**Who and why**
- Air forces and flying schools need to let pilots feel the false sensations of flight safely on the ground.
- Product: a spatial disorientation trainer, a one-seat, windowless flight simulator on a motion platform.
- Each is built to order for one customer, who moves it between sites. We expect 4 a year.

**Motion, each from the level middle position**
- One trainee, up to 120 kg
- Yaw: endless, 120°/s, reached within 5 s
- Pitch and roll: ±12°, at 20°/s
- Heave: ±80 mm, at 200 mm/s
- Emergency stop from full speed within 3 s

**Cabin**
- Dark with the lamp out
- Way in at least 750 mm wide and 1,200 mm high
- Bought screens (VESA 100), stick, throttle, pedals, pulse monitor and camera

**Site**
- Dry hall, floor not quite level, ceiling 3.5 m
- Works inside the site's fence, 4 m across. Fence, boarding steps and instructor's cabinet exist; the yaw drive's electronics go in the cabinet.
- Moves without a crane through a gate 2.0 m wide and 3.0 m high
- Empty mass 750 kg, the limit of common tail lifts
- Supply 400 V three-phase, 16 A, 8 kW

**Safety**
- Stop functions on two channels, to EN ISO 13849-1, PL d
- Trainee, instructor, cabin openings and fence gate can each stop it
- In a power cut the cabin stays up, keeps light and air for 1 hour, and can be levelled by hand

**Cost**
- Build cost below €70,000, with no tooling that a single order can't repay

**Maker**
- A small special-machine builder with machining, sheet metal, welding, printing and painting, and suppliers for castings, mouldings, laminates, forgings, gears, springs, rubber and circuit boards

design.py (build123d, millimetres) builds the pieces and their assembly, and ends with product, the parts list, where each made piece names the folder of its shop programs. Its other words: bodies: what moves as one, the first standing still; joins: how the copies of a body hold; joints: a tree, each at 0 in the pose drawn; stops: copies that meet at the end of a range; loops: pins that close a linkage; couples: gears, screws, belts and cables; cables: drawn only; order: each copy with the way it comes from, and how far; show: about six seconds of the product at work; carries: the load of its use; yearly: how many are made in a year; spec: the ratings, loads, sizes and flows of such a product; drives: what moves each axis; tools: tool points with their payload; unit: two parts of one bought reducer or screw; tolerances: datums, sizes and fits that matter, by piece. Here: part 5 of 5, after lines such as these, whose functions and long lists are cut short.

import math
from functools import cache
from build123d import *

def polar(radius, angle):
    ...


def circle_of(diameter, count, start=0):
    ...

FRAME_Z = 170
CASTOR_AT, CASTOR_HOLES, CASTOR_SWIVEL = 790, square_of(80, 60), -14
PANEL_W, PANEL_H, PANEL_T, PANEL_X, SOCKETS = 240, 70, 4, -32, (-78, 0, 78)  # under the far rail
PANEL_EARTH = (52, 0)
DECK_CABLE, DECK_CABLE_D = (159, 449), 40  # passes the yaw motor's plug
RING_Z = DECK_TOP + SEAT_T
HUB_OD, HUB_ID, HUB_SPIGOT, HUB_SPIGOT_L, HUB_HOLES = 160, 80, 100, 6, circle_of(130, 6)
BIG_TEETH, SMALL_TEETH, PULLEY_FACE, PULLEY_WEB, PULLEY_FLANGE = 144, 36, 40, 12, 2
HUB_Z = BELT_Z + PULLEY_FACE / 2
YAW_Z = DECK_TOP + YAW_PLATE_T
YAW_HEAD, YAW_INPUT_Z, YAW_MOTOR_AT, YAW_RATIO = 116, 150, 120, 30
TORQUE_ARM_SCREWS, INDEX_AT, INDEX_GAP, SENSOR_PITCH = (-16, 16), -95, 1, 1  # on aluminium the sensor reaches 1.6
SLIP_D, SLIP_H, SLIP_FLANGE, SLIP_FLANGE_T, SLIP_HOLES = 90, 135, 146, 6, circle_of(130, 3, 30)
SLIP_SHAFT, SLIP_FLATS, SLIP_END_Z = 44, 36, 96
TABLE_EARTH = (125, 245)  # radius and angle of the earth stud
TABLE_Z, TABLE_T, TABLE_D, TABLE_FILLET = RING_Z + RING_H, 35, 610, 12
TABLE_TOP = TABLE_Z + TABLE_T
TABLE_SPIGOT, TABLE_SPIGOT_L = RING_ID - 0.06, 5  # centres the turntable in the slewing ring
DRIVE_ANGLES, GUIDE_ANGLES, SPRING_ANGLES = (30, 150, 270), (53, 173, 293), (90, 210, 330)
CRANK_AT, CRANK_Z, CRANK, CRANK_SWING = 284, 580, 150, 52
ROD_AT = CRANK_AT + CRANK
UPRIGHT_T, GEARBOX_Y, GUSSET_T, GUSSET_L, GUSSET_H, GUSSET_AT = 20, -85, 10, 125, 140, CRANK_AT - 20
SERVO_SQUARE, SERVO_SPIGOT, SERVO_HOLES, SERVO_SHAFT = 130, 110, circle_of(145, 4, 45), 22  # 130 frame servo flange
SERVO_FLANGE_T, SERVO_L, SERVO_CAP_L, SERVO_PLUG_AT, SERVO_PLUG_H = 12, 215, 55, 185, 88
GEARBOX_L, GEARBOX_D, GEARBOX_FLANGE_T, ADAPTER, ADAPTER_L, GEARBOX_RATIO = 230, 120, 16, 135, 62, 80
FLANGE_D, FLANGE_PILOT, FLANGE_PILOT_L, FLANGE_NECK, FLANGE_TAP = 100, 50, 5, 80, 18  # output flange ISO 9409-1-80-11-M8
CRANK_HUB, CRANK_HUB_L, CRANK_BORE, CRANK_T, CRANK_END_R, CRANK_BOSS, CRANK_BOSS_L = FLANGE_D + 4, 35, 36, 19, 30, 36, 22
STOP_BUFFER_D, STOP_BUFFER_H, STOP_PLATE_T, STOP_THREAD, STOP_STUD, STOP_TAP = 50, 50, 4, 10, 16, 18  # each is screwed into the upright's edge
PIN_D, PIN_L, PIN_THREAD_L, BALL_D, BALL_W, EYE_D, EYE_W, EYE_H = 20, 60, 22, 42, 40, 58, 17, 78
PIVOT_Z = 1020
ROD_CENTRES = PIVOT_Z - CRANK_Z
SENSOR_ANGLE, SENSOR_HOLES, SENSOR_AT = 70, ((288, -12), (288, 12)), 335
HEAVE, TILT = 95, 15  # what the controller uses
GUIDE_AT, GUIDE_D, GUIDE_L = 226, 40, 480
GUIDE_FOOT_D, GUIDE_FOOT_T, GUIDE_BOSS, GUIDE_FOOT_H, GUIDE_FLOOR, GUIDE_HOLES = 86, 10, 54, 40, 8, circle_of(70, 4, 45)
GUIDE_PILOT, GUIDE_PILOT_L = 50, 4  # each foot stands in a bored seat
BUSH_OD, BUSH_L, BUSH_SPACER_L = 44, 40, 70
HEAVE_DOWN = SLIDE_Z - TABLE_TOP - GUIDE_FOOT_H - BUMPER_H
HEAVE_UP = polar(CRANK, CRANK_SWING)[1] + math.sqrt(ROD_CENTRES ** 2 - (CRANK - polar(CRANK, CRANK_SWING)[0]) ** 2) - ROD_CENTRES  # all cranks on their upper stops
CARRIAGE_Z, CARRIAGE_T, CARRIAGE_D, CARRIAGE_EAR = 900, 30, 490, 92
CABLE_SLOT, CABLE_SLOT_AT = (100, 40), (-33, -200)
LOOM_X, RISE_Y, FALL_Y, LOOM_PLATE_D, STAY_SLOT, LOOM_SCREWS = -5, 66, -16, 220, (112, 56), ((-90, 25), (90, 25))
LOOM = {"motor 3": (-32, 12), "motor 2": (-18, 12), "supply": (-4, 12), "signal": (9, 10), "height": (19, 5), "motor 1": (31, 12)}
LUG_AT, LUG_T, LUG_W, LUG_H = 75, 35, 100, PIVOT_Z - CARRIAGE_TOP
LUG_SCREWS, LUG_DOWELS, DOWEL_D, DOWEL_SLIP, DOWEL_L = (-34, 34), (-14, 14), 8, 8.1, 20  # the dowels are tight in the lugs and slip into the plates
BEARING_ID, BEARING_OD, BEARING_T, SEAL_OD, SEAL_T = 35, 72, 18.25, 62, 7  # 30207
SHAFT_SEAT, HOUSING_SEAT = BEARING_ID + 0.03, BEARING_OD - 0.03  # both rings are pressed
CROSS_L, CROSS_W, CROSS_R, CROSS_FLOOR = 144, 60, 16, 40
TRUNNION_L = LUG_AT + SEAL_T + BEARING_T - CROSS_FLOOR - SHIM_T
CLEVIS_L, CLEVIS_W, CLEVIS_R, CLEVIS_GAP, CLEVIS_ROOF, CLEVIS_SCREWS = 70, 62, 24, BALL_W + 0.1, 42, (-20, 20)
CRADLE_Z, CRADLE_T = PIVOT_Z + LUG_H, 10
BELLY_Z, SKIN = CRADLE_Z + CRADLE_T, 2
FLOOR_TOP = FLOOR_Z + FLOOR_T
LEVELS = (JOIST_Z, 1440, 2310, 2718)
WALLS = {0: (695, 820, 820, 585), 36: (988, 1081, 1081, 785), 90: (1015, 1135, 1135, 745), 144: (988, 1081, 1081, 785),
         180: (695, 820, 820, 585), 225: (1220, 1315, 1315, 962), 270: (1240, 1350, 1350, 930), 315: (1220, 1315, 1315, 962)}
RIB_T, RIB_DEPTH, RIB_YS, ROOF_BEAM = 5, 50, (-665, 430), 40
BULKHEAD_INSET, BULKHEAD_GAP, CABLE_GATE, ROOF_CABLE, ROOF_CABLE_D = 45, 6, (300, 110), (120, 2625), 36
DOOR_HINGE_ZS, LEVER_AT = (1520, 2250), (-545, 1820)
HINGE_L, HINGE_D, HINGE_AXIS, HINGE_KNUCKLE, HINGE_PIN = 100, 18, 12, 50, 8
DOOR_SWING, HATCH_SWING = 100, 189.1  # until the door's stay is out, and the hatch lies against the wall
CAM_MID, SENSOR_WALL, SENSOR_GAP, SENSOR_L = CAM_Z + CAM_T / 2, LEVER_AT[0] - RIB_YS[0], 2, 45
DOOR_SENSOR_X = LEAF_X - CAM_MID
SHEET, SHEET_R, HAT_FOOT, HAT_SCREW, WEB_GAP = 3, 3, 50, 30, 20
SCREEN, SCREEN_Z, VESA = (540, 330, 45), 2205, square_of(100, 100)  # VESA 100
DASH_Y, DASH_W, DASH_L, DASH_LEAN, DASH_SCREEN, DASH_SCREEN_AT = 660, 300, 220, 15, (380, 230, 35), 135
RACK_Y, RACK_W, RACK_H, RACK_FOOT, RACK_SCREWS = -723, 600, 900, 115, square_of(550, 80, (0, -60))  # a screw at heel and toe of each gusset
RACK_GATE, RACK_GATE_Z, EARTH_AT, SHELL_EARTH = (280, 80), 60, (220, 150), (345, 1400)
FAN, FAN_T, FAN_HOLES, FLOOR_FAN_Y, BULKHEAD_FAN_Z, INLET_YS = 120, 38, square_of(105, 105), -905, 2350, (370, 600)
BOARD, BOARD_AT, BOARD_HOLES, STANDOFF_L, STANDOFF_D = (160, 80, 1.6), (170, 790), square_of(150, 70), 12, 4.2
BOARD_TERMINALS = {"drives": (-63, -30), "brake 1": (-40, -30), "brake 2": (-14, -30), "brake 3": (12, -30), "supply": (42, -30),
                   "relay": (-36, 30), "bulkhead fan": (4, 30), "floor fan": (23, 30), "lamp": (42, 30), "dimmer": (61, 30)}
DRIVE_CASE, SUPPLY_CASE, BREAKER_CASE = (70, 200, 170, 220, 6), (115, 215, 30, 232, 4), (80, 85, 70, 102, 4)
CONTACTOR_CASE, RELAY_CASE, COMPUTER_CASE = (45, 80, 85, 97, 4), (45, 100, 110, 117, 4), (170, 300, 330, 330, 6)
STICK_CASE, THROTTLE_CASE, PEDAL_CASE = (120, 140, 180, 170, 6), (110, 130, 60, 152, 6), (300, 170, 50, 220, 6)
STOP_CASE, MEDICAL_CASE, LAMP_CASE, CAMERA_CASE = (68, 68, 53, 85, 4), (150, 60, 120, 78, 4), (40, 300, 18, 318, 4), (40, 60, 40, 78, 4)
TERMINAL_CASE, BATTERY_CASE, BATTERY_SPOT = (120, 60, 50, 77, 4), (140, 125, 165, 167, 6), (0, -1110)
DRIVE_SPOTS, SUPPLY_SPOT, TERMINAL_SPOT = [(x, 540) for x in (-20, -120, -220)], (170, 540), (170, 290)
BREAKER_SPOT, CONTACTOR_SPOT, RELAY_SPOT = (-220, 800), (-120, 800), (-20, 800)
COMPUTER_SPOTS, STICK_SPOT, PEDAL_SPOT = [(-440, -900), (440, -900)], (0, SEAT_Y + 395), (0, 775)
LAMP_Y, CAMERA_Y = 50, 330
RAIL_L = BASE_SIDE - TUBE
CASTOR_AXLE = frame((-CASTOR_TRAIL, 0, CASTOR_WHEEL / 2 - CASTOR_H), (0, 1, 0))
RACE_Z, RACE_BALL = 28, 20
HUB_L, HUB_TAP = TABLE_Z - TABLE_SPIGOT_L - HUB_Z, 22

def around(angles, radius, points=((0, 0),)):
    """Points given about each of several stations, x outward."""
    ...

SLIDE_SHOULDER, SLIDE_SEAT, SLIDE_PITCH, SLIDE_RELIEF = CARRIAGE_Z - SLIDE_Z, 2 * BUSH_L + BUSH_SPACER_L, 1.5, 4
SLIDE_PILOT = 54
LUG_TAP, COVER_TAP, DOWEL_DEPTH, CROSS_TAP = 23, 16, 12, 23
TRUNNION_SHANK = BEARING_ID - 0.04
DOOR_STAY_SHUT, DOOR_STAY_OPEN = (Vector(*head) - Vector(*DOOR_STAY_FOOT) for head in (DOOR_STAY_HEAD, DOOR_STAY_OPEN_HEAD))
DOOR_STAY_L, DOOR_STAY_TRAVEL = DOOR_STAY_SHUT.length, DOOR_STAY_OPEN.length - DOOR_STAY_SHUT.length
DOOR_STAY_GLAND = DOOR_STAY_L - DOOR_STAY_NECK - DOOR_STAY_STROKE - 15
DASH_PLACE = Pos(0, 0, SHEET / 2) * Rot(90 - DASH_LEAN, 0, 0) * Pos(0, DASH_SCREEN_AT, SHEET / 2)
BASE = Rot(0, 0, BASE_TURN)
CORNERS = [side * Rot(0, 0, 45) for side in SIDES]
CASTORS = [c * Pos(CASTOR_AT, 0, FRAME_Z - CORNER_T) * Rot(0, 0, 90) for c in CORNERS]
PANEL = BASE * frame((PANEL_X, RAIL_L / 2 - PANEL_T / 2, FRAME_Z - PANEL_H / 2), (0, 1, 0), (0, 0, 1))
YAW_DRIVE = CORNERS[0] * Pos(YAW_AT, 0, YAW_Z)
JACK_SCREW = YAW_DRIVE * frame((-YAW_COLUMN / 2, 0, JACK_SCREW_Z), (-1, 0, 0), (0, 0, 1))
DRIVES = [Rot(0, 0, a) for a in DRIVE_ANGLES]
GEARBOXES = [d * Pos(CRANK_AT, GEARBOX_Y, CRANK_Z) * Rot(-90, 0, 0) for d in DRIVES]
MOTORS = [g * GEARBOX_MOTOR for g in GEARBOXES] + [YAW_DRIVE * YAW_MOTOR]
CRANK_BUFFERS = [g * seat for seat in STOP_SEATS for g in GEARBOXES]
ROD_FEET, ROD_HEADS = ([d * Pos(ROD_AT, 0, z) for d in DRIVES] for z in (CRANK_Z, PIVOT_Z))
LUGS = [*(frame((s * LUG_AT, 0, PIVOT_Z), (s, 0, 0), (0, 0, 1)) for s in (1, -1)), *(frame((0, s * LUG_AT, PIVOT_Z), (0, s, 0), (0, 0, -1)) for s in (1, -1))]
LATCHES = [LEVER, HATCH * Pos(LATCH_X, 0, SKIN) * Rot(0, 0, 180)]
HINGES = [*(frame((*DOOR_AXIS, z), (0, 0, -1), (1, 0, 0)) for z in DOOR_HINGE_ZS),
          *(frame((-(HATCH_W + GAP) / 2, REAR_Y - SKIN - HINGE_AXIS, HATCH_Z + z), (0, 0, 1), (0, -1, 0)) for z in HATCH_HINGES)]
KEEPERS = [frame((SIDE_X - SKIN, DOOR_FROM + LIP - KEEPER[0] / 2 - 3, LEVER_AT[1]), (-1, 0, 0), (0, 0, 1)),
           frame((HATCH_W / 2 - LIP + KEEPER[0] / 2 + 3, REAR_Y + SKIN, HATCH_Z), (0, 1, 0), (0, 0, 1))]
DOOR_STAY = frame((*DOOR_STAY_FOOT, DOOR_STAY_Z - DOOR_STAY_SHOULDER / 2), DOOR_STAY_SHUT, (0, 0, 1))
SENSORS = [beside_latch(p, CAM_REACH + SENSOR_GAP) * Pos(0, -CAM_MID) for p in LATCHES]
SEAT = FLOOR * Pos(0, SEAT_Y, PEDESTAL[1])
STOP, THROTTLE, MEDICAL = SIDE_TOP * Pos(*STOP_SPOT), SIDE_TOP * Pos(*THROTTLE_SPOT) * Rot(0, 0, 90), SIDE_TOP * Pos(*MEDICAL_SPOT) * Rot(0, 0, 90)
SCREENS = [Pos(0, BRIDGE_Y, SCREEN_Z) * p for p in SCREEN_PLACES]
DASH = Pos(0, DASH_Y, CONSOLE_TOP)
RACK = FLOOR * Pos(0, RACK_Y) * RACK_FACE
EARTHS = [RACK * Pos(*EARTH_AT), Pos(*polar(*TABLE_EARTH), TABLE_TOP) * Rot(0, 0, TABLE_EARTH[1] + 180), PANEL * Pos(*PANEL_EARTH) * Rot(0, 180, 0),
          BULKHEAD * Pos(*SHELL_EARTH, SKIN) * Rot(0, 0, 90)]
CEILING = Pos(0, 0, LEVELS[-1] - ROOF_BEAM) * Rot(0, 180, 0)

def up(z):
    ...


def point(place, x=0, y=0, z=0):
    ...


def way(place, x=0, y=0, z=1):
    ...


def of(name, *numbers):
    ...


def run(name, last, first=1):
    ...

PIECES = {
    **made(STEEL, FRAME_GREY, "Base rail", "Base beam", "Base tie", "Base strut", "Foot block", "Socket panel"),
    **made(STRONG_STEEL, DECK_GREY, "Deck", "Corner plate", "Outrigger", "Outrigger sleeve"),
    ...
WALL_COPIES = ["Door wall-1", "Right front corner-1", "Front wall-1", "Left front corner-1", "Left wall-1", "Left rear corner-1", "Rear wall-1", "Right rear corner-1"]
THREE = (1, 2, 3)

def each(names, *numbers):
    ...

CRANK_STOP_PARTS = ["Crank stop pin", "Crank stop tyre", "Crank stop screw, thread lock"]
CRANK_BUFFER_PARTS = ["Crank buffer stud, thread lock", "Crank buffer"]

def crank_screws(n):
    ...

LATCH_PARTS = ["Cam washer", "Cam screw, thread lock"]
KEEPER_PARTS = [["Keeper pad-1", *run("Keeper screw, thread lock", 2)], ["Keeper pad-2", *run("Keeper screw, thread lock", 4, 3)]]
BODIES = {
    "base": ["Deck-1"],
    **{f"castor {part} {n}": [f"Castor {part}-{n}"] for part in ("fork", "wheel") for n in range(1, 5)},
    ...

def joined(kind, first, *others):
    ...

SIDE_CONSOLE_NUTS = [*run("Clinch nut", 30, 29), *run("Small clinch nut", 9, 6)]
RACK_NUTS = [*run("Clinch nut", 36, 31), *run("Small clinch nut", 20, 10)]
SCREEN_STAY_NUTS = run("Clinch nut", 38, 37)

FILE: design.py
JOINS = [
    # Base, brackets and cradle: MAG fillets, stitched under the deck
    *(j for n in range(1, 5) for j in joined("weld", f"Base rail-{n}", f"Base rail-{n % 4 + 1}", f"Corner plate-{(n + 2) % 4 + 1}", f"Corner plate-{(n + 1) % 4 + 1}",
                                             f"Foot block-{(n + 2) % 4 + 5}", "Deck-1")),
    *(j for n in (1, 2) for j in joined("weld", f"Base beam-{n}", "Base rail-2", "Base rail-4", *run("Base tie", 2), *run("Base strut", 2 * n, 2 * n - 1), "Deck-1")),
    *joined("weld", "Base rail-3", *run("Base strut", 2), "Socket panel-1"), *joined("weld", "Base rail-1", *run("Base strut", 4, 3)),
    *joined("weld", "Deck-1", "Ring seat-1", "Yaw plate-1", *run("Base tie", 2)), *joined("weld", "Yaw plate-1", "Tension block-1"),
    *(j for n in range(1, 5) for j in joined("weld", f"Outrigger-{n}", f"Foot block-{n}", *run("Outrigger sleeve", 2 * n, 2 * n - 1))),
    *(j for n in THREE for j in joined("weld", f"Bracket foot-{n}", f"Bracket upright-{n}", f"Bracket gusset-{n}") + joined("weld", f"Bracket upright-{n}", f"Bracket gusset-{n}")),
    *joined("weld", "Cradle plate-1", "Cradle beam-1", *run("Cradle rail", 2), "Cradle cross beam-1", "Cradle front beam-1", *run("Cradle spar", 2)),
    *joined("weld", "Cradle beam-1", *run("Cradle rail", 2)), *joined("weld", "Cradle cross beam-1", *run("Cradle rail", 2), *run("Cradle spar", 2)),
    *joined("weld", "Cradle front beam-1", *run("Cradle spar", 2)),
    # Cabin: TIG, the outer corners dressed flush
    *(j for n in (1, 2) for j in joined("weld", f"Floor joist-{n}", "Belly-1", *run("Floor tie", 5), *run("Floor strut", 5 * n, 5 * n - 4))),
    *joined("weld", "Belly-1", *run("Floor strut", 10)),
    *(j for a, b in zip(WALL_COPIES, WALL_COPIES[1:] + WALL_COPIES[:1]) for j in joined("weld", a, b, "Roof-1")),
    *joined("weld", "Door wall-1", "Door step-1", "Rib-1", "Rib-3", "Door frame-1", *run("Hinge fixed half", 2)), *joined("weld", "Left wall-1", "Side rim-1", "Rib-2", "Rib-4"),
    *joined("weld", "Door step-1", "Rib-1", "Rib-3"), *joined("weld", "Side rim-1", "Rib-2", "Rib-4"),
    *joined("weld", "Door stay bracket-1", "Door wall-1", "Door frame-1", "Rib-3"), *joined("weld", "Door rail-2", "Door pull-1"), *joined("weld", "Door rail-3", "Door stay lug-1"),
    *joined("weld", "Rear wall-1", "End rim-1", "Hatch frame-1", *run("Hinge fixed half", 4, 3)), *joined("weld", "Front wall-1", "End rim-2"),
    *joined("weld", "Roof beam-1", *run("Rib", 4)), *joined("weld", "Bulkhead-1", "Rib-1", "Rib-2"), *joined("weld", "Door frame-1", "Threshold-1", "Sill-1", "Keeper-1"),
    *joined("weld", "Threshold-1", "Sill-1", "Door step-1"),
    *joined("weld", "Hatch frame-1", "Keeper-2", "Sensor bracket-1"),
    *joined("weld", "Door-1", *run("Door rib", 2), *run("Door rail", 4), *run("Hinge moving half", 2)),
    *(j for n in (1, 2) for j in joined("weld", f"Hatch stile-{n}", "Hatch-1", *run("Hatch rail", 2))),
    *joined("weld", "Hatch-1", *run("Hatch rail", 2), *run("Hinge moving half", 4, 3)),
    *joined("weld", "Seat pedestal-1", "Pedestal web-1"), *joined("weld", "Side console-1", "Side console web-1"),
    *joined("weld", "Console-1", *run("Screen post", 2), "Console web-1", "Dash panel-1"), *joined("weld", "Screen bridge-1", *run("Screen post", 2)),
    *joined("weld", "Bridge rib-1", "Screen bridge-1", *run("Screen post", 2)), *joined("weld", "Front wall-1", "Screen stay-1"),
    *joined("weld", "Rack-1", *run("Rack gusset", 2)),
    *(j for n in THREE for j in joined("press", f"Guide tube-{n}", *of("Guide bush", n, n + 3))),
    *([f"Guide shaft-{n}", f"Heave bumper-{n}", "press"] for n in THREE), *([f"Crank stop pin-{n}", f"Crank stop tyre-{n}", "glue"] for n in THREE),
    *joined("glue", "Carriage-1", "Cable guard-1"),
    *(j for n in range(1, 5) for j in joined("press", f"Pivot lug-{n}", f"Pivot seal-{n}", f"Pivot bearing outer ring-{n}", *run("Lug dowel", 2 * n, 2 * n - 1)) + joined("press",
            f"Trunnion-{n}", f"Pivot bearing inner ring-{n}")),
    # Clinch nuts and standoffs are pressed until the sheet flows into their undercut, and rivet nuts are upset with a setting tool
    *joined("press", "Floor-1", *run("Clinch nut", 28)), *joined("press", "Bulkhead-1", *run("Small clinch nut", 5)), *joined("press", "Screen stay-1", *SCREEN_STAY_NUTS),
    *joined("press", "Side console-1", *SIDE_CONSOLE_NUTS), *joined("press", "Rack-1", *RACK_NUTS, *run("Standoff", 4)),
    *joined("crimp", "Base tie-1", *run("Base rivet nut", 2)), *joined("crimp", "Roof beam-1", *run("Roof rivet nut", 4)),
    *(j for n in (1, 2) for j in joined("crimp", f"Floor joist-{n}", *run("Rivet nut", 4 * n, 4 * n - 3))),
    *([f"Floor strut-{n}", f"Rivet nut-{n + 8}", "crimp"] for n in range(1, 11)),
    *([f"Hinge fixed half-{n}", f"Hinge pin-{n}", "press"] for n in range(1, 5)),
    *joined("glue", "Door frame-1", "Door seal-1"), *joined("glue", "Hatch frame-1", "Hatch seal-1"), *joined("glue", "Door-1", "Wall lining-1"),
    *joined("glue", "Left wall-1", "Wall lining-2"), *joined("glue", "Roof-1", *run("Roof lining", 2)),
]


def joint(name, kind, on, moves, place, axis=None, **more):
    return {"name": name, "type": kind, "on": on, "moves": moves, "at": point(place), "axis": axis or way(place), **more}


# Cranks, rods and belt run in the open: the trainer works inside a fence 4 m across, whose gate is in the cabinet's stop chain.
# Fence, cabinet and boarding steps belong to the site
JOINTS = [
    joint("yaw", "hinge", "base", "turntable", up(RING_Z + RACE_Z)),
    joint("yaw pulley", "hinge", "base", "yaw pulley", YAW_DRIVE),
    joint("yaw rotor", "hinge", "base", "yaw rotor", MOTORS[3]),
    *(j for n in THREE for j in (
        joint(f"crank {n}", "hinge", "turntable", f"crank {n}", GEARBOXES[n - 1], way(GEARBOXES[n - 1], z=-1), range=[-CRANK_SWING, CRANK_SWING]),
        joint(f"rotor {n}", "hinge", "turntable", f"rotor {n}", MOTORS[n - 1], way(MOTORS[n - 1], z=-1)),
        joint(f"rod {n}", "ball", f"crank {n}", f"rod {n}", ROD_FEET[n - 1], way(ROD_FEET[n - 1], 0, 1, 0), range={"tilt": [-20, 20], "lean": [-20, 20], "turn": [-65, 65]}))),
    # Heave, pitch and roll each have their whole range from the middle; together they share the cranks' swing.
    # Past 16 degrees the tilt buffers land on caps and posts; the ranges of pitch and roll are the controller's
    joint("heave", "slide", "turntable", "carriage", up(CARRIAGE_Z), range=[-HEAVE_DOWN, round(HEAVE_UP, 1)]),
    joint("pitch", "hinge", "carriage", "cross", up(PIVOT_Z), [1, 0, 0], range=[-TILT, TILT]),
    joint("roll", "hinge", "cross", "cabin", up(PIVOT_Z), [0, 1, 0], range=[-TILT, TILT]),
    joint("door lever", "hinge", "door", "door lever", LATCHES[0], range=[0, 90], holds_by=["Inside lever-1", "Keeper pad-1"]),
    joint("door", "hinge", "cabin", "door", HINGES[0], [0, 0, 1], range=[0, DOOR_SWING], after={"door lever": 90}, holds_by=["Inside lever-1", "Keeper pad-1"]),
    joint("door stay", "hinge", "cabin", "door stay rod", DOOR_STAY, [0, 0, 1], range=[0, round(DOOR_STAY_SHUT.get_angle(DOOR_STAY_OPEN), 1)], after={"door lever": 90}),
    joint("door stay stroke", "slide", "door stay rod", "door stay barrel", DOOR_STAY * up(DOOR_STAY_GLAND), range=[0, round(DOOR_STAY_TRAVEL, 1)], after={"door lever": 90}),
    joint("hatch grip", "hinge", "hatch", "hatch grip", LATCHES[1], range=[0, 90], holds_by=["Latch cam-1", "Keeper pad-2"]),
    joint("hatch", "hinge", "cabin", "hatch", HINGES[2], [0, 0, -1], range=[0, HATCH_SWING], after={"hatch grip": 90}, holds_by=["Latch cam-1", "Keeper pad-2"]),
    *(j for n, castor in enumerate(CASTORS, 1) for j in (
        joint(f"castor swivel {n}", "hinge", "base", f"castor fork {n}", castor * up(-13)),
        joint(f"castor axle {n}", "hinge", f"castor fork {n}", f"castor wheel {n}", castor * Rot(0, 0, CASTOR_SWIVEL) * CASTOR_AXLE))),
]
STOPS = [{"joint": name, "at": at, "between": pair} for name, at, pair in (
    ("heave", -HEAVE_DOWN, ["Guide tube-1", "Heave bumper-1"]), ("heave", round(HEAVE_UP, 1), ["Crank stop tyre-1", "Crank buffer-4"]),
    *((f"crank {n}", at, [f"Crank stop tyre-{n}", f"Crank buffer-{k}"]) for n in THREE for at, k in ((-CRANK_SWING, n), (CRANK_SWING, n + 3))),
    *((name, 0, ["Door-1", "Door seal-1"]) for name in ("door", "door stay stroke")),
    *((name, at, ["Door stay rod-1", "Door stay barrel-1"]) for name, at in (("door", DOOR_SWING), ("door stay stroke", round(DOOR_STAY_TRAVEL, 1)))),
    ("hatch", 0, ["Hatch-1", "Hatch seal-1"]), ("hatch", HATCH_SWING, ["Hatch-1", "Rear wall-1"]),
    *((name, at, pair) for name, pair in (("door lever", ["Door lever-1", "Lever rose-1"]), ("hatch grip", ["Latch grip-1", "Latch plate-1"])) for at in (0, 90)))]

UP, DOWN, RIGHT, LEFT, FRONT, BACK = [0, 0, 1], [0, 0, -1], [1, 0, 0], [-1, 0, 0], [0, 1, 0], [0, -1, 0]


def put(copies, source=None, travel=0):
    copies = [copies] if isinstance(copies, str) else copies
    return {"put": copies, **({"from": source, "travel": travel} if source else {})}


def lead(copies, *moves):
    """Put in by several straight moves (way, length), listed from its place outward."""
    return {**put(copies), "path": [[round(v * length, 3) for v in direction] for direction, length in moves]}


def group(name, steps, source, travel):
    """Built aside, then put in."""
    return [{"group": name, "steps": steps}, put(f"@{name}", source, travel)]


def hang(name, steps, outward, aside):
    """A leaf is built aside, and its edge slips under the hinges' barrels."""
    return [{"group": name, "steps": steps}, lead(f"@{name}", (outward, 0.5), (aside, HINGE_D / 2), (outward, 300))]


def back(place):
    return way(place, z=-1)


def fours(name, n):
    return run(name, 4 * n, 4 * n - 3)


def outrigger_steps(n):
    steps = [put(f"Outrigger-{n}"), put(run("Outrigger sleeve", 2 * n, 2 * n - 1), UP, 60), put(f"Foot block-{n}", way(CORNERS[n - 1], 1, 0, 0), 70)]
    return group(f"outrigger {n}", steps, way(CORNERS[n - 1], 1, 0, 0), 200)


YAW_MOTOR_PARTS = ["Yaw motor stator-1", "Yaw motor rotor-1"]


def motor_steps(n, motor):
    return [put(motor, back(MOTORS[n - 1]), 80), put(fours("Motor screw", n), back(MOTORS[n - 1]), 300)]


def crank_steps(n):
    ahead, behind = way(GEARBOXES[n - 1]), back(GEARBOXES[n - 1])
    steps = [put(f"Bracket foot-{n}"), put(f"Bracket upright-{n}", UP, 50), put(f"Bracket gusset-{n}", behind, 150)]
    return [*group(f"bracket {n}", steps, UP, 350), put(fours("Bracket screw", n), UP, 350),
            *(lead(each(CRANK_BUFFER_PARTS, k), (way(CRANK_BUFFERS[k - 1]), STOP_TAP), (ahead, 60)) for k in (n, n + 3)),
            put(each(["Gearbox housing", "Gearbox output", "Gearbox input"], n), behind, 120), put(fours("Gearbox screw", n), ahead, 120),
            *group(f"crank {n}", [put(f"Crank-{n}"), *(put(c, behind, 70) for c in each(CRANK_STOP_PARTS, n))], ahead, 80), put(crank_screws(n), ahead, 70),
            *motor_steps(n, each(["Servo motor stator", "Servo motor rotor"], n))]


def bearing_steps(n):
    """A taper roller bearing comes apart: on the bench press its cup goes into the lug and its cone onto the trunnion, which then slips by hand through the greased seal."""
    out, inward = way(LUGS[n - 1]), back(LUGS[n - 1])
    lug = [put(f"Pivot lug-{n}"), put(run("Lug dowel", 2 * n, 2 * n - 1), way(LUGS[n - 1], 0, -1, 0), 30), put(f"Pivot bearing outer ring-{n}", out, 60),
           put(f"Pivot seal-{n}", inward, 30)]
    trunnion = [put(f"Trunnion-{n}"), put(f"Pivot bearing inner ring-{n}", inward, 80)]
    return [put(f"Pivot shim-{n}", out, 100), *group(f"lug {n}", lug, out, 60), *group(f"trunnion {n}", trunnion, out, 100),
            put(f"Trunnion screw, thread lock-{n}", out, 120), put(f"Bearing cover-{n}", out, 30), put(run("Cover screw, thread lock", 3 * n, 3 * n - 2), out, 40)]


def rod_steps(n):
    ahead, behind = way(GEARBOXES[n - 1]), back(GEARBOXES[n - 1])
    ends = [step for k, source in ((n, DOWN), (n + 3, UP)) for step in group(f"rod end {k}",
            [put(each(["Rod end body", "Rod end ball"], k)), put(f"Rod lock nut-{k}", [-v for v in source], 60)], source, 60)]
    return [*group(f"rod {n}", [put(f"Push rod-{n}"), *ends], way(DRIVES[n - 1], 1, 0, 0), 300),
            *(lead(of(name, n, n + 3), first, (DOWN, 80), (way(DRIVES[n - 1], 1, 0, 0), 1200))
              for name, first in (("Rod pin", (ahead, 100)), ("Rod pin washer", (behind, 30)), ("Rod pin nut", (behind, 30))))]


def latch_steps(n, outer, cam):
    inward = back(LATCHES[n - 1])
    return [put(outer, way(LATCHES[n - 1]), 60), *(lead(c, (inward, 350), (DOWN, 1000)) for c in (f"Latch nut-{n}", cam, *each([*LATCH_PARTS, "Cam hook"], n))),
            lead(run("Hook screw, thread lock", 2 * n, 2 * n - 1), (way(LATCHES[n - 1], 1, 0, 0), 15), (inward, 350), (DOWN, 1000))]


SHELL_STEPS = [
    put("Rib-1"), put("Rib-2", LEFT, 50), put("Roof beam-1", FRONT, 50), put("Rib-3", FRONT, 50), put("Rib-4", FRONT, 50),
    *group("bulkhead", [put("Bulkhead-1"), put(run("Small clinch nut", 5), FRONT, 20)], BACK, 50), put("Side rim-1", DOWN, 50),
    *group("door wall", [put("Door wall-1"), put("Door frame-1", LEFT, 300), put("Threshold-1", LEFT, 300), put("Sill-1", RIGHT, 200), put("Keeper-1", LEFT, 300),
                         put("Door step-1", LEFT, 300), put(run("Hinge fixed half", 2), RIGHT, 50)], RIGHT, 350), put("Door stay bracket-1", LEFT, 300),
    put("Left wall-1", LEFT, 350),
    *(put(WALL_COPIES[k], [*polar(1, a), 0], 500) for k, a in enumerate(WALLS) if a % 90),
    *group("rear wall", [put("Rear wall-1"), put("Hatch frame-1", FRONT, 450), put("Keeper-2", FRONT, 450), put("Sensor bracket-1", FRONT, 450), put("End rim-1", FRONT, 450),
                         put(run("Hinge fixed half", 4, 3), BACK, 50)], BACK, 500),
    *group("front wall", [put("Front wall-1"), put("End rim-2", BACK, 450),
                          *group("screen stay", [put("Screen stay-1"), put(SCREEN_STAY_NUTS, UP, 20)], BACK, 450)], FRONT, 500), put("Roof-1", UP, 50),
    put("Door seal-1", RIGHT, 300), put("Hatch seal-1", BACK, 100),
    *(lead(c, (way(keeper), 300), (DOWN, 1000)) for keeper, (pad, *screws) in zip(KEEPERS, KEEPER_PARTS) for c in (pad, screws)),
    *hang("door", [put("Door-1"), put(run("Door rib", 2), LEFT, 250), put(run("Door rail", 4), LEFT, 250), put(["Door pull-1", "Door stay lug-1"], LEFT, 250),
                   put(run("Hinge moving half", 2), RIGHT, 50)], RIGHT, BACK),
    *hang("hatch", [put("Hatch-1"), put(run("Hatch rail", 2), FRONT, 50), put(run("Hatch stile", 2), FRONT, 50), put(run("Hinge moving half", 4, 3), BACK, 50)], BACK, RIGHT),
    lead(run("Hinge pin", 2), (UP, 110), (RIGHT, 100)), lead(run("Hinge pin", 4, 3), (UP, 110), (BACK, 100)),
    {"group": "inside lever", "steps": [put("Inside lever-1"), put("Inside handle-1", LEFT, 20), put("Handle screw, thread lock-1", RIGHT, 30)]},
    *latch_steps(1, ["Lever rose-1", "Door lever-1"], "@inside lever"), *latch_steps(2, ["Latch plate-1", "Latch grip-1"], "Latch cam-1"),
    *(lead(c, (DOWN, 40), (LEFT, 300), (DOWN, 1200)) for c in (["Door stay rod-1", "Door stay barrel-1"], run("Door stay pin", 2))),
    *(lead(c, (BACK, 60), (LEFT, 250), (DOWN, 1000)) for c in ("Door sensor-1", "Sensor nut-2")),
    *(lead(c, (RIGHT, 50), (FRONT, 250), (DOWN, 1000)) for c in ("Door sensor-2", "Sensor nut-3")),
    put("Wall lining-1", LEFT, 250), put("Wall lining-2", RIGHT, 250), put(run("Roof lining", 2), DOWN, 1700), put(run("Roof rivet nut", 4), DOWN, 1700),
    put(["Cabin lamp-1", "Camera-1"], DOWN, 1700), put(run("Ceiling screw", 4), DOWN, 1700),
    put("Bulkhead grommet-1", BACK, 30), put("Earth lug-4", BACK, 60), put("Earth screw-4", BACK, 60), put(["Fan frame-2", "Fan rotor-2"], BACK, 60),
    put(fours("Fan screw", 2), BACK, 60),
]
ORDER = [
    put("Base beam-1"), put(run("Base tie", 2), UP, 60), put("Base beam-2", UP, 60), put(run("Base strut", 4), UP, 60), *(put(f"Base rail-{n}", UP, 60) for n in range(1, 5)),
    put(run("Corner plate", 4), DOWN, 30), put("Socket panel-1", DOWN, 30), put(run("Foot block", 8, 5), UP, 60), put("Deck-1", UP, 30),
    put(["Ring seat-1", "Yaw plate-1"], UP, 40), put("Tension block-1", UP, 40),
    *(step for n in range(1, 5) for step in outrigger_steps(n)), put(run("Outrigger bolt", 8), UP, 100), put(run("Outrigger nut", 8), DOWN, 40),
    *(put(each(["Castor plate", "Castor fork", "Castor wheel"], n), DOWN, 30) for n in range(1, 5)),
    *(lead(run("Castor bolt, thread lock", 4 * n + k + 1, 4 * n + k), (DOWN, 14), (way(c, 0, side, 0), 50), (DOWN, 60)) for n, c in enumerate(CASTORS)
      for k, side in ((1, -1), (3, 1))),
    put(run("Levelling foot", 8), DOWN, 100), put(run("Foot nut", 8), UP, 50), put("Deck grommet-1", UP, 30), put(["Socket-1", "Mains inlet-1", "Signal socket-1"], way(PANEL), 60),
    put(run("Socket nut", 3), back(PANEL), 40),
    put("Earth lug-3", back(PANEL), 40), put("Earth screw-3", back(PANEL), 40),
    put(["Slewing outer ring-1", "Slewing inner ring-1"], UP, 60), put(run("Ring screw", 18), UP, 100),
    *group("turntable", [put("Turntable-1"), put("Yaw hub-1", DOWN, 30), put(run("Hub screw", 6), UP, 60)], UP, 200), put(run("Turntable screw", 9), UP, 60),
    put("Large pulley-1", DOWN, 60), put(run("Pulley screw", 6), DOWN, 70),
    put(["Yaw gearbox housing-1", "Yaw gearbox output-1", "Yaw gearbox input-1"], UP, 200), put(run("Yaw washer", 4), DOWN, 130), put(run("Yaw screw", 4), DOWN, 150),
    put("Key-1", way(YAW_DRIVE, 1, 0, 0), 60), put("Small pulley-1", DOWN, 60), put("End washer-1", DOWN, 30), put("End screw, thread lock-1", DOWN, 50),
    {"put": ["Belt-1"], "in_place": "wound"},  # it is endless, and is laid over both pulleys with the gearbox slid inward
    *group("tensioner", [put("Tension screw-1"), put("Tension nut-1", back(JACK_SCREW), 60)], way(JACK_SCREW), 45), *motor_steps(4, YAW_MOTOR_PARTS),
    put(["Slip ring housing-1", "Slip ring shaft-1"], UP, 400), put(run("Slip ring screw", 3), UP, 200), put("Earth lug-2", UP, 200), put("Earth screw-2", UP, 200),
    put(run("Base rivet nut", 2), DOWN, 90), put("Torque arm-1", DOWN, 90), put(run("Torque arm screw, thread lock", 2), DOWN, 90), put("Index sensor-1", DOWN, 70),
    put("Sensor nut-1", DOWN, 70),
    *(step for n in THREE for step in crank_steps(n)), put("Height sensor-1", UP, 400), put(run("Sensor screw", 2), UP, 400),
    *(step for n in THREE for step in group(f"guide {n}", [put(f"Guide foot-{n}"), put(f"Guide shaft-{n}", UP, 50),
                                                           put(f"Guide shaft screw, thread lock-{n}", DOWN, 50)], UP, 550)),
    put(run("Guide foot screw", 12), UP, 550), put(run("Heave bumper", 3), UP, 550),
    *(put(each(["Gas spring barrel", "Gas spring rod"], n), UP, 650) for n in THREE), put(run("Gas spring screw", 12), UP, 650), put("Spring stay-1", UP, 300),
    put(run("Ring nut", 3), UP, 300), *group("loom grip", [put("Loom plate-1"), put(run("Cable entry", 3, 2), UP, 30)], UP, 300), put(run("Loom screw, thread lock", 2), UP, 300),
    put(run("Gas spring washer", 3), UP, 100), put(run("Thrust washer", 3), UP, 100),
    *group("carriage", [
        put("Carriage-1"), put("Cable guard-1", BACK, 120),
        *(step for n in THREE for step in group(f"guide tube {n}",
                                                [put(f"Guide tube-{n}"), *(put(c, DOWN, 180) for c in (f"Guide bush-{n}", f"Bush spacer-{n}", f"Guide bush-{n + 3}"))], DOWN, 80)),
        put(run("Guide cap", 3), UP, 50), put("Height target-1", UP, 100),
        put(run("Target screw, thread lock", 2), UP, 120),
        *group("pivot", [put("Cross-1"), *(step for n in range(1, 5) for step in bearing_steps(n))], UP, 120),
        put(run("Lower lug screw", 4), DOWN, 450), put(run("Buffer post", 3), UP, 200), put(run("Buffer post screw", 3), DOWN, 450)], UP, 450),
    put(run("Thrust washer", 6, 4), UP, 220), put(run("Gas spring washer", 6, 4), UP, 220), put(run("Gas spring nut", 3), UP, 220),
    *group("cradle", [put("Cradle plate-1"), put(["Cradle beam-1", "Cradle cross beam-1", "Cradle front beam-1"], DOWN, 100),
                      put([*run("Cradle rail", 2), *run("Cradle spar", 2)], DOWN, 100), put(run("Clevis", 3), DOWN, 100), put(run("Clevis screw, thread lock", 6), UP, 50),
                      *(put(each(["Tilt buffer stud", "Tilt buffer"], n), DOWN, 120) for n in range(1, 7))], UP, 150),
    put(run("Upper lug screw, thread lock", 4), UP, 50), *(step for n in THREE for step in rod_steps(n)),
    *group("floor pan", [put("Belly-1"), put(run("Floor joist", 2), UP, 60), put(run("Floor tie", 5), UP, 60), put(run("Floor strut", 10), UP, 60)], UP, 50),
    put(run("Rivet nut", 18), UP, 30), put(run("Cabin washer", 10), UP, 70), put(run("Cabin screw, thread lock", 10), UP, 80), put("Cradle cable entry-1", UP, 80),
    *group("floor", [put("Floor-1"), put(run("Clinch nut", 28), DOWN, 20), put("Cable entry-1", UP, 30)], UP, 30), put(run("Floor screw, thread lock", 18), UP, 30),
    put(["Fan frame-1", "Fan rotor-1"], UP, 50), put(fours("Fan screw", 1), UP, 60),
    put(["Stick base-1", "Stick grip-1"], UP, 100), put(["Pedal base-1", "Pedal bar-1"], UP, 600), put([*run("Computer", 2), "Battery-1"], UP, 600),
    put(run("Equipment screw, thread lock", 28, 19), UP, 600),
    *group("seat", [put("Seat pedestal-1"), put("Pedestal web-1", FRONT, 60), put(["Seat-1", "Harness-1"], UP, 30), put(run("Seat bolt, thread lock", 4), DOWN, 230)], UP, 600),
    put(run("Equipment screw, thread lock", 6), UP, 20),
    *group("side console", [put("Side console-1"), put(SIDE_CONSOLE_NUTS, DOWN, 400), put("Side console web-1", RIGHT, 40),
                            put(["Stop button box-1", "Stop button-1"], UP, 30), put(["Throttle base-1", "Throttle lever-1"], UP, 120),
                            put("Medical monitor-1", UP, 200),
                            put(run("Throttle screw, thread lock", 2), UP, 200), put(run("Side console screw", 4), UP, 200)], UP, 1200),
    put(run("Equipment screw, thread lock", 14, 11), UP, 1200),
    *group("console", [put("Console-1"), put("Console web-1", FRONT, 60), put(run("Screen post", 2), FRONT, 30), put("Screen bridge-1", BACK, 100), put("Dash panel-1", BACK, 200),
                       put("Bridge rib-1", FRONT, 400),
                       put("Instrument screen-1", way(DASH * DASH_PLACE), 100), put(fours("Screen screw", 4), back(DASH * DASH_PLACE), 30),
                       *(step for n in THREE for step in (put(f"View screen-{n}", UP, 400), put(fours("Screen screw", n), back(SCREENS[n - 1]), 30)))], UP, 1200),
    put(run("Equipment screw, thread lock", 10, 7), UP, 20),
    *group("rack", [put("Rack-1"), put(run("Rack gusset", 2), BACK, 130), put([*RACK_NUTS, *run("Standoff", 4)], FRONT, 20),
                    put([*run("Servo drive", 3), "Power supply-1", "Circuit breaker-1", "Contactor-1", "Safety relay-1", "Terminal block-1", "Earth lug-1",
                         "Brake board-1"], BACK, 200),
                    put([*run("Drive screw, thread lock", 6), *run("Switchgear screw", 10), "Earth screw-1", *run("Board screw", 4)], BACK, 220)], UP, 1200),
    put(run("Equipment screw, thread lock", 18, 15), UP, 20),
    *group("shell", SHELL_STEPS, UP, 1300),
    *(put(run(name, last, first), DOWN, 80) for first, last in ((1, 5), (6, 10), (11, 12), (13, 14)) for name in ("Shell washer", "Shell screw, thread lock")),
    # The screen stay is screwed on from inside, through the open door
    *({**lead(run(name, 16, 15), (DOWN, 200), (BACK, 700), (RIGHT, 1800)), "aside": dict.fromkeys([*BODIES["door"], *BODIES["door lever"]], [300, 1100, 0])}
      for name in ("Shell washer", "Shell screw, thread lock")),
    # Last, black sealant shuts the slit between belly and walls against light, and tape the screws' access holes
]


def cable(diameter, *corners, body="cabin", finish="black rubber"):
    """A cable through corners (x, y, z), each bent to 3.3 diameters or to a radius of its own; a name among them is the body of those that follow."""
    points, radii = [], []
    for corner in corners:
        if isinstance(corner, str):
            body = corner
        else:
            points.append((body, Vector(*corner[:3])))
            radii.append(corner[3] if len(corner) > 3 else 3.3 * diameter)
    ways = [(b - a).normalized() for (_, a), (_, b) in zip(points, points[1:])]
    through = [(*points[0], ways[0])]
    for (body, corner), radius, into, out in zip(points[1:], radii[1:], ways, ways[1:]):
        tangent = radius * math.tan(math.radians(into.get_angle(out) / 2))
        through += [(body, corner - into * tangent, into), (body, corner + out * tangent, out)]
    through.append((*points[-1], ways[-1]))
    return {"d": diameter, "finish": finish, "through": [[body, [round(v, 2) for v in at], [round(v, 4) for v in along]] for body, at, along in through]}


def within(place, *points):
    return [point(place, *p) for p in points]


def case_end(case, spot, side, across=0, depth=30):
    """Where a lead enters the upper or lower end of a case on the rack."""
    return spot[0] + across, spot[1] + side * case[1] / 2, depth


def on_board(name, across=0):
    x, y = BOARD_TERMINALS[name]
    return BOARD_AT[0] + x + across, BOARD_AT[1] + y, STANDOFF_L - SHEET + BOARD[2] + 3


def rack_run(start, height, end):
    """Between two upright terminals on the rack, by one level run."""
    return within(RACK, start, (start[0], height, start[2]), (end[0], height, end[2]), end)


LOOP_TOP, LOOP_BOTTOM, LOOP_R, LOOM_Z, LOOM_BAY_Y = 770, 540, 90, FLOOR_TOP + 62, RACK_Y - 70  # the loop rolls at 7.5 diameters, in cable made for energy chains
PLUG_TIP = 0, -SERVO_PLUG_H, 35 - SERVO_PLUG_AT
PLUG_Z, SLIP_TOP, SOCKET_Y, SOCKET_Z = CRANK_Z + SERVO_PLUG_H, TABLE_TOP + SLIP_H, RAIL_L / 2 - 16, FRAME_Z - PANEL_H / 2
SOCKET_XS = [PANEL_X - x for x in SOCKETS]


def loom_x(name):
    return LOOM_X + LOOM[name][0]


def riser(name, *before, after):
    """Up through the stay, down again into a hanging loop that follows heave and tilt, and up through the carriage's notch into the cabin."""
    (along, diameter), x, y = LOOM[name], loom_x(name), CABLE_SLOT_AT[1]
    cabin_x = CABLE_SLOT_AT[0] + along
    loop = [(x, RISE_Y, LOOP_TOP), (x, FALL_Y, LOOP_TOP), (x, FALL_Y, LOOP_BOTTOM, LOOP_R), (x, y, LOOP_BOTTOM, LOOP_R), (x, y, PLUG_Z, LOOP_R),
            "cabin", (cabin_x, y, CRADLE_Z - 40, LOOP_R), (cabin_x, y, LOOM_Z), (cabin_x, LOOM_BAY_Y, LOOM_Z)]
    return cable(diameter, *before, *loop, *after, body="turntable")


def motor_cable(n, *by):
    name, end = f"motor {n}", case_end(DRIVE_CASE, DRIVE_SPOTS[n - 1], -1, 0, 120)
    return riser(name, point(MOTORS[n - 1], *PLUG_TIP), point(DRIVES[n - 1], CRANK_AT, -135, PLUG_Z), *by, (loom_x(name), RISE_Y, PLUG_Z),
                 after=within(RACK, (end[0], 300, end[2]), end))


def from_slip_ring(name):
    x = loom_x(name)
    return (x, 28, SLIP_TOP), (x, 28, SLIP_TOP + 40), (x, RISE_Y, SLIP_TOP + 130)


def floor_run(computer, lane, level):
    """From a computer's front through the bulkhead's gate and down to the floor."""
    (x, y), z, between = COMPUTER_SPOTS[computer], FLOOR_TOP + 14 + 11 * level, RIB_YS[0] - 28
    return [(x, y + COMPUTER_CASE[1] / 2, z), (x, between, z), (lane, between, z), (lane, RIB_YS[0] + 30, z), (lane, RIB_YS[0] + 130, FLOOR_TOP + 5)]


def screen_cable(level, *rest):
    lane, z = 80 + 10 * level, FLOOR_TOP + 5
    return cable(8, *floor_run(1, lane, level), (lane, 400, z), (lane + 120, 560, z), (lane + 120, 925, z), *rest)


def up_to_screen(level, n, *by):
    x, y, z = point(SCREENS[n], 0, -SCREEN[1] / 2, 25)
    return screen_cable(level, (200 + 10 * level, 925, 1800 + 30 * level), *by, (x, y, z - 110), (x, y, z))


def to_side_console(lane, place, half):
    """Along the floor beside the seat, and up the side console's outer edge."""
    (x, y, z), floor, outer = point(place, z=25), FLOOR_TOP + 5, lane - 445
    across = lane - 360  # between the bulkhead and the seat
    return [(lane, across, floor), (outer, across, floor), (outer, y, floor), (outer, y, z), (x - half, y, z)]


def computer_lead(diameter, start, n, z):
    x, y = COMPUTER_SPOTS[n]
    return cable(diameter, *within(RACK, start, (start[0], start[1] - 45, start[2])), (start[0], y, z), (x - math.copysign(COMPUTER_CASE[0] / 2, x), y, z))


EARTH_WIRE = "#9ac31c rubber"
DOOR_LEAD, HATCH_LEAD = (point(p, z=-SENSOR_L) for p in SENSORS)
SUPPLY_END, SIGNAL_END = case_end(BREAKER_CASE, BREAKER_SPOT, -1, 0, 40), case_end(TERMINAL_CASE, TERMINAL_SPOT, -1, -45, 40)
INSTRUMENT_END, LAMP_END, CAMERA_END = point(DASH * DASH_PLACE, DASH_SCREEN[0] / 2, 0, 24), point(CEILING, -LAMP_CASE[0] / 2, LAMP_Y, 8), point(CEILING, -CAMERA_CASE[0] / 2,
        CAMERA_Y, 20)
RELAY_TOPS = [case_end(RELAY_CASE, RELAY_SPOT, 1, 0, depth) for depth in (20, 45, 70, 95)]
BOARD_TOPS = {name: point(RACK, *on_board(name)) for name in ("lamp", "bulkhead fan", "floor fan")}
BATTERY_LEAD, CHAIN_LEAD = case_end(SUPPLY_CASE, SUPPLY_SPOT, -1, -20, 15), case_end(RELAY_CASE, RELAY_SPOT, -1, 14, 95)
# Supply rails:
#   400 V, three phases with neutral and earth, 16 A: the instructor's cabinet, with its lockable isolator and type B residual current breaker > mains inlet > slip ring >
#     breaker > contactor > three servo drives, 6 A each
#   230 V, 10 A: one phase and the neutral from the breaker > fused terminal block > both computers, through them the screens, and the 24 V supply
#   earth: mains inlet > a stud on the base, and by the slip ring > a stud on the turntable and > the breaker's earth terminal > terminal block > a stud on the rack and one on the shell
#   24 V, 8.8 A: supply, backed by the battery > brake board > safety relay, and on a fuse each: three brake coils of 0.8 A; the drives' logic, 1.5 A; two fans and the lamp
# Drivers, inputs and their cables:
#   yaw motor, brake and encoder: the drive in the instructor's cabinet, by a hybrid cable to the motor socket, which has the pins, so that the live end is covered
#   crank motors 1 to 3 with brakes and encoders: servo drives 1 to 3, by a hybrid cable each; a drive's release signal switches its coil on the brake board
#   index sensor: the cabinet's input, by the signal socket; height sensor: an IO-Link port of the flight computer, which also feeds it
#   fans and lamp: outputs of the brake board; the image computer dims the lamp or puts it out, and without its signal the lamp burns
#   stick, pedals, throttle and medical monitor: the flight computer; camera and screens: the image computer
# Stop chain, all on two channels:
#   the stop button and the sensors of door and hatch each have their own pair of inputs on the safety relay
#   relay > terminal block > signal cable > slip ring > signal socket: the relay's contacts to the yaw drive's safe stop; back come the instructor's stop, the fence's gate
#     and the reset button, without which nothing restarts
#   on a stop all four drives ramp down; after 0.5 s the relay cuts the brakes' supply, and 0.1 s later the contactor and each crank drive's torque enable, by a lead to each
#   on a drive's fault or a power cut the brakes are cut at once
# In a power cut the battery keeps lamp and fans going for two hours; each brake is released by hand, and its motor wound with a key, to level and turn the cabin
# Each cable is tied to the frame or wall beside it every 200 mm and ends in a keyed plug; the slip ring's lower leads unplug for a change of belt
CABLES = [
    cable(3, *within(PANEL, (9, 0, -12.4), (19.5, 0, -12.4), (26.5, 0, -3), (PANEL_EARTH[0] - 20, 0, -3)), body="base", finish=EARTH_WIRE),
    cable(12, *within(BASE, (SOCKET_XS[0], SOCKET_Y, SOCKET_Z), (SOCKET_XS[0], 560, SOCKET_Z), (*DECK_CABLE, SOCKET_Z), (*DECK_CABLE, YAW_Z + YAW_INPUT_Z)),
          point(MOTORS[3], *PLUG_TIP), body="base"),
    *(cable(d, *within(BASE, (x, SOCKET_Y, SOCKET_Z), (x, 540, SOCKET_Z), (end, 330, SLIP_END_Z + 9), (end, SLIP_FLATS / 2, SLIP_END_Z + 9)), body="base")
      for d, x, end in ((LOOM["supply"][1], SOCKET_XS[1], 5), (LOOM["signal"][1], SOCKET_XS[2] + 4, -8))),
    cable(5, *within(BASE, (SOCKET_XS[2] - 5, SOCKET_Y, SOCKET_Z), (SOCKET_XS[2] - 5, 540, SOCKET_Z), (INDEX_AT, 300, 85), (INDEX_AT, 0, 85),
                     (INDEX_AT, 0, HUB_Z - PULLEY_WEB - INDEX_GAP - SENSOR_L)), body="base"),
    motor_cable(1), motor_cable(2, (loom_x("motor 2"), RISE_Y + 90, PLUG_Z)), motor_cable(3),
    riser("supply", *from_slip_ring("supply"), after=within(RACK, (60, 300, 40), (60, 700, 40), (SUPPLY_END[0], 700, 40), SUPPLY_END)),
    riser("signal", *from_slip_ring("signal"), after=within(RACK, (SIGNAL_END[0], 200, SIGNAL_END[2]), SIGNAL_END)),
    riser("height", *((*polar(r, SENSOR_ANGLE), z) for r, z in ((272, TABLE_TOP + 3), (100, TABLE_TOP + 3), (100, 560))), (loom_x("height"), RISE_Y, 620),
          after=[(CABLE_SLOT_AT[0] + LOOM["height"][0], -1000, LOOM_Z), (COMPUTER_SPOTS[0][0] + COMPUTER_CASE[0] / 2, -1000, LOOM_Z)]),
    cable(4, *((*polar(r, TABLE_EARTH[1]), TABLE_TOP + z) for r, z in ((SLIP_D / 2, 40), (62, 40), (88, 3), (TABLE_EARTH[0] - 20, 3))), body="turntable", finish=EARTH_WIRE),
    # Equipment bay
    cable(12, *rack_run(case_end(BREAKER_CASE, BREAKER_SPOT, 1, 0, 45), 890, case_end(CONTACTOR_CASE, CONTACTOR_SPOT, 1, 0, 45))),
    *(cable(8, *within(RACK, start, (start[0], 725, start[2]), (end[0], 680, end[2]), end))
      for start, end in ((case_end(CONTACTOR_CASE, CONTACTOR_SPOT, -1, 12 - 12 * k, 65), case_end(DRIVE_CASE, spot, 1, 0, 140)) for k, spot in enumerate(DRIVE_SPOTS))),
    cable(7, *within(RACK, case_end(BREAKER_CASE, BREAKER_SPOT, 1, 18, 12), (BREAKER_SPOT[0] + 18, 880, 12), (80, 880, 12), (80, 370, 12), (130, 370, 12),
                     case_end(TERMINAL_CASE, TERMINAL_SPOT, 1, -40, 12))),
    cable(7, *within(RACK, case_end(TERMINAL_CASE, TERMINAL_SPOT, 1, 35, 15), case_end(SUPPLY_CASE, SUPPLY_SPOT, -1, 35, 15))),
    cable(6, *within(RACK, case_end(SUPPLY_CASE, SUPPLY_SPOT, 1, BOARD_TERMINALS["supply"][0], on_board("supply")[2]), on_board("supply"))),

    *(cable(5, *rack_run(on_board(f"brake {k + 1}"), 680 - 7 * k, case_end(DRIVE_CASE, spot, 1, 22, 70 + 10 * k))) for k, spot in enumerate(DRIVE_SPOTS)),
    cable(5, *rack_run(on_board("relay"), 872, RELAY_TOPS[0])),
    cable(4, *rack_run(RELAY_TOPS[2], 870, case_end(CONTACTOR_CASE, CONTACTOR_SPOT, 1, 12, 70))),
    # Torque enable and stop request to each drive, and the stop chain to the terminal block
    cable(5, *within(RACK, case_end(RELAY_CASE, RELAY_SPOT, -1, 0, 20), case_end(DRIVE_CASE, DRIVE_SPOTS[0], 1, 0, 20))),
    *(cable(5, *rack_run(case_end(RELAY_CASE, RELAY_SPOT, -1, -7 * k, 20), 690 + 10 * k, case_end(DRIVE_CASE, DRIVE_SPOTS[k], 1, 0, 20))) for k in (1, 2)),
    cable(8, *within(RACK, CHAIN_LEAD, (CHAIN_LEAD[0], 715, CHAIN_LEAD[2]), (50, 715, CHAIN_LEAD[2]), (50, 360, CHAIN_LEAD[2]), (165, 360, 25),
                     case_end(TERMINAL_CASE, TERMINAL_SPOT, 1, -5, 25))),
    # 24 V for the drives' logic, the battery, and the lamp's dimmer
    cable(5, *rack_run(on_board("drives"), 659, case_end(DRIVE_CASE, DRIVE_SPOTS[0], 1, 22, 20))),
    *(cable(5, *rack_run(case_end(DRIVE_CASE, a, 1, -22, 30), 659, case_end(DRIVE_CASE, b, 1, 22, 30))) for a, b in zip(DRIVE_SPOTS, DRIVE_SPOTS[1:])),
    cable(6, *within(RACK, BATTERY_LEAD, (BATTERY_LEAD[0], 400, BATTERY_LEAD[2]), (40, 400, RACK_Y - BATTERY_SPOT[1]), (40, BATTERY_CASE[2], RACK_Y - BATTERY_SPOT[1]))),
    cable(4, *rack_run(on_board("dimmer"), 848, (400, COMPUTER_CASE[2] - 2, 130))),
    # Network
    *(cable(6, *rack_run(case_end(DRIVE_CASE, a, -1, -22, 40), 405, case_end(DRIVE_CASE, b, -1, 22, 40)), finish="green rubber") for a, b in zip(DRIVE_SPOTS, DRIVE_SPOTS[1:])),
    computer_lead(6, case_end(DRIVE_CASE, DRIVE_SPOTS[2], -1, -22, 40), 0, FLOOR_TOP + 300),
    *(computer_lead(d, case_end(TERMINAL_CASE, TERMINAL_SPOT, -1, x), n, FLOOR_TOP + z) for d, x, n, z in ((7, -20, 0, 130), (6, 0, 0, 110), (6, 20, 1, 110), (7, 40, 1, 130))),
    cable(4, *within(RACK, case_end(TERMINAL_CASE, TERMINAL_SPOT, -1, 55, 10), (TERMINAL_SPOT[0] + 55, 220, 10), (265, 220, 10), (265, EARTH_AT[1], 3),
                     (EARTH_AT[0] + 20, EARTH_AT[1], 3)), finish=EARTH_WIRE),
    cable(4, *within(RACK, case_end(TERMINAL_CASE, TERMINAL_SPOT, 1, 55, 30), (TERMINAL_SPOT[0] + 55, 380, 30), (TERMINAL_SPOT[0] + 55, 380, 90), (SHELL_EARTH[0], 380, 90)),
          point(EARTHS[3], 60, 0, 3),
          point(EARTHS[3], 20, 0, 3), finish=EARTH_WIRE),
    cable(4, BOARD_TOPS["floor fan"], *within(RACK, (on_board("floor fan")[0], 860, on_board("floor fan")[2]), (265, 860, 60), (265, 15, 182), (FAN / 2, 15, 182))),
    cable(4, BOARD_TOPS["bulkhead fan"], (BOARD_TOPS["bulkhead fan"][0], BOARD_TOPS["bulkhead fan"][1], 2150), (BOARD_TOPS["bulkhead fan"][0], RIB_YS[0] - 15, BULKHEAD_FAN_Z),
          (FAN / 2, RIB_YS[0] - 15, BULKHEAD_FAN_Z)),
    # Cockpit
    cable(4, BOARD_TOPS["lamp"], (*BOARD_TOPS["lamp"][:2], 2400), (ROOF_CABLE[0] - 3, BOARD_TOPS["lamp"][1], ROOF_CABLE[1]), (ROOF_CABLE[0] - 3, -600, ROOF_CABLE[1]),
          (50, -500, LAMP_END[2]), (50, *LAMP_END[1:]), LAMP_END),
    cable(5, (*COMPUTER_SPOTS[1], FLOOR_TOP + COMPUTER_CASE[2] - 2), (*COMPUTER_SPOTS[1], 1600), (COMPUTER_SPOTS[1][0], -720, 1800), (COMPUTER_SPOTS[1][0], -720, 2500),
          (ROOF_CABLE[0] + 3, -720, ROOF_CABLE[1]),
          (ROOF_CABLE[0] + 3, -590, ROOF_CABLE[1]), (60, -490, CAMERA_END[2]), (60, *CAMERA_END[1:]), CAMERA_END),
    cable(5, HATCH_LEAD, (470, *HATCH_LEAD[1:]), (470, HATCH_LEAD[1], 2090), (760, -1010, 2090), *within(RACK, (760, 2090 - FLOOR_TOP, 58), (RELAY_SPOT[0], 2090 - FLOOR_TOP, 58),
          case_end(RELAY_CASE, RELAY_SPOT, 1, 0, 58))),
    cable(5, DOOR_LEAD, (DOOR_SENSOR_X, -768, LEVER_AT[1]), (DOOR_SENSOR_X, -768, 2110),
          *within(RACK, (RELAY_SPOT[0], 2110 - FLOOR_TOP, RELAY_TOPS[1][2]), RELAY_TOPS[1])),
    cable(5, *within(RACK, RELAY_TOPS[3], (RELAY_SPOT[0], 960, RELAY_TOPS[3][2]), (-130, 960, -28), (-130, 80, -28)), (-130, RIB_YS[0] + 130, FLOOR_TOP + 5),
          *to_side_console(-130, STOP, STOP_CASE[0] / 2)),
    cable(5, *floor_run(0, -110, 3), *to_side_console(-110, THROTTLE, THROTTLE_CASE[0] / 2)),
    cable(5, *floor_run(0, -100, 2), *to_side_console(-100, MEDICAL, MEDICAL_CASE[0] / 2)),
    cable(5, *floor_run(0, -80, 0), (-80, STICK_SPOT[1], FLOOR_TOP + 5), (-STICK_CASE[0] / 2, STICK_SPOT[1], FLOOR_TOP + 5)),
    cable(5, *floor_run(0, -90, 1), (-90, PEDAL_SPOT[1] - PEDAL_CASE[1] / 2, FLOOR_TOP + 5)),
    screen_cable(0, (200, 925, INSTRUMENT_END[2]), (230, *INSTRUMENT_END[1:]), INSTRUMENT_END),
    up_to_screen(1, 1, (-340, 945, 1830)), up_to_screen(2, 0, (0, 915, 1860)), up_to_screen(3, 2, (340, 945, 1890)),
]


def fit(size, *places, **more):
    return [{"at": [round(v, 3) for v in at], "size": size, **more} for at in places]


def guide_bores(diameter, z):
    return fit("H8", *((x, y, z) for x, y in around(GUIDE_ANGLES, GUIDE_AT - diameter / 2)), position=0.07)


TOLERANCES = {name: {"general": "ISO 2768-mK", "features": features, **({"datums": datums} if datums else {})} for name, features, *datums in (
    ("Pivot lug", fit("JS6", (HOUSING_SEAT / 2, 0, LUG_T / 2), position=0.03, ra=1.6) + fit("H8", (SEAL_OD / 2, 0, SEAL_T / 2))
     + fit("H7", *((x + DOWEL_D / 2, DOWEL_DEPTH / 2 - LUG_H, LUG_T / 2) for x in LUG_DOWELS)), [0, -LUG_H, LUG_T / 2], [0, 0, LUG_T / 2]),
    ("Trunnion", fit("js6", (SHAFT_SEAT / 2, 0, TRUNNION_L - BEARING_T / 2), ra=0.8) + fit("h7", (TRUNNION_SHANK / 2, 0, TRUNNION_L / 2), ra=0.8)),
    ("Cross", fit("H7", *((*p, BEARING_ID / 2) for p in circle_of(CROSS_L - 20, 4)))),
    ("Clevis", fit("H7", *((PIN_D / 2, s * (CLEVIS_W + CLEVIS_GAP) / 4, 0) for s in (-1, 1)))),
    ("Crank", fit("h7", (FLANGE_PILOT / 2 - 0.01, 0, -FLANGE_PILOT_L / 2)) + fit("H7", (CRANK + PIN_D / 2, 0, CRANK_T / 2))),
    ("Bracket upright", fit("H8", (SERVO_SPIGOT / 2, 0, UPRIGHT_T / 2))),
    ("Guide tube", fit("H7", (BUSH_OD / 2, 0, BUSH_L / 2)) + fit("h7", (SLIDE_PILOT / 2 - 0.02, 0, SLIDE_SHOULDER + CARRIAGE_T / 2))),
    ("Guide foot", fit("H7", (GUIDE_D / 2 + 0.01, 0, GUIDE_FOOT_H / 2)) + fit("h7", (GUIDE_PILOT / 2 - 0.01, 0, -GUIDE_PILOT_L / 2))),
    ("Yaw hub", fit("h8", *((HUB_SPIGOT / 2 - 0.025, 0, z) for z in (-HUB_SPIGOT_L / 2, HUB_L + HUB_SPIGOT_L / 2)))),
    ("Turntable", fit("h8", (TABLE_SPIGOT / 2, 0, -TABLE_SPIGOT_L / 2)) + fit("H8", (HUB_SPIGOT / 2, 0, TABLE_T / 2)) + guide_bores(GUIDE_PILOT, TABLE_T - GUIDE_PILOT_L / 2),
     [0, 100, TABLE_T], [HUB_SPIGOT / 2, 0, TABLE_T / 2]),
    ("Carriage", guide_bores(SLIDE_PILOT, CARRIAGE_T / 2), [0, 0, 0]))}


def cranks_for(heave, pitch, roll):
    """The three crank angles that put the cabin there."""
    angles = {}
    for n, drive in zip(THREE, DRIVES):
        x, y, z = (drive.inverse() * up(PIVOT_Z + heave) * Rot(pitch, roll, 0) * drive * Pos(ROD_AT, 0)).position
        x, z = x - CRANK_AT, z - CRANK_Z
        reach = (x * x + y * y + z * z + CRANK ** 2 - ROD_CENTRES ** 2) / (2 * CRANK)
        angles[f"crank {n}"] = round(math.degrees(math.atan2(z, x) - math.acos(reach / math.hypot(x, z))), 1)
    return angles


product = {
    "name": "Spatial disorientation trainer, motion platform flight simulator",
    "yearly": 4,
    "pieces": PIECES,
    "bodies": BODIES,
    "joins": JOINS,
    "joints": JOINTS,
    "stops": STOPS,
    "loops": [{"between": [f"rod {n}", "cabin"], "type": "ball", "at": point(ROD_HEADS[n - 1]), "axis": way(ROD_HEADS[n - 1], 0, 1, 0)} for n in THREE]
    + [{"between": ["door stay barrel", "door"], "at": point(DOOR_STAY, z=DOOR_STAY_L), "axis": UP}],
    "couples": [{"follows": "yaw pulley", "drive": "yaw", "between": ["Small pulley-1", "Large pulley-1"], "belt": "Belt-1"},
                {"follows": "yaw rotor", "drive": "yaw pulley", "ratio": YAW_RATIO, "between": ["Yaw gearbox input-1", "Yaw gearbox output-1"], "unit": True},
                *({"follows": f"rotor {n}", "drive": f"crank {n}", "ratio": GEARBOX_RATIO, "between": each(["Gearbox input", "Gearbox output"], n), "unit": True} for n in THREE)],
    "drives": [{"joint": "yaw", "by": YAW_MOTOR_PARTS, "rated": 300, "peak": 450, "speed": 150, "brake": True},
               *({"joint": f"crank {n}", "by": each(["Servo motor stator", "Servo motor rotor"], n), "rated": 450, "peak": 800, "speed": 120, "brake": True} for n in THREE)],
    "tools": [{"on": "Seat-1", "at": point(SEAT, 0, 0, 100), "payload_kg": 120}],
    "carries": [{"on": ["Seat-1"], "newtons": 1200}],
    "cables": CABLES,
    "tolerances": TOLERANCES,
    "order": ORDER,
    "show": [{"move": {"yaw": 40, **cranks_for(0, TILT, 0)}, "seconds": 1.2}, {"move": {"yaw": 110, **cranks_for(0, 0, TILT)}, "seconds": 1.2},
             {"move": {"yaw": 200, **cranks_for(0, -TILT, 0)}, "seconds": 1.2}, {"move": {"yaw": 280, **cranks_for(0, 0, -TILT)}, "seconds": 1.2},
             {"move": {"yaw": 340, **cranks_for(HEAVE, 0, 0)}, "seconds": 0.9}, {"move": {"yaw": 360, **cranks_for(0, 0, 0)}, "seconds": 0.7},
             {"move": {"door lever": 90}, "seconds": 0.3}, {"move": {"door": 90}, "seconds": 1}],
    "spec": {"grams": 750000,
             "size": [None, None, LEVELS[-1] + SKIN], "volts": 400, "watts": 8000},
}
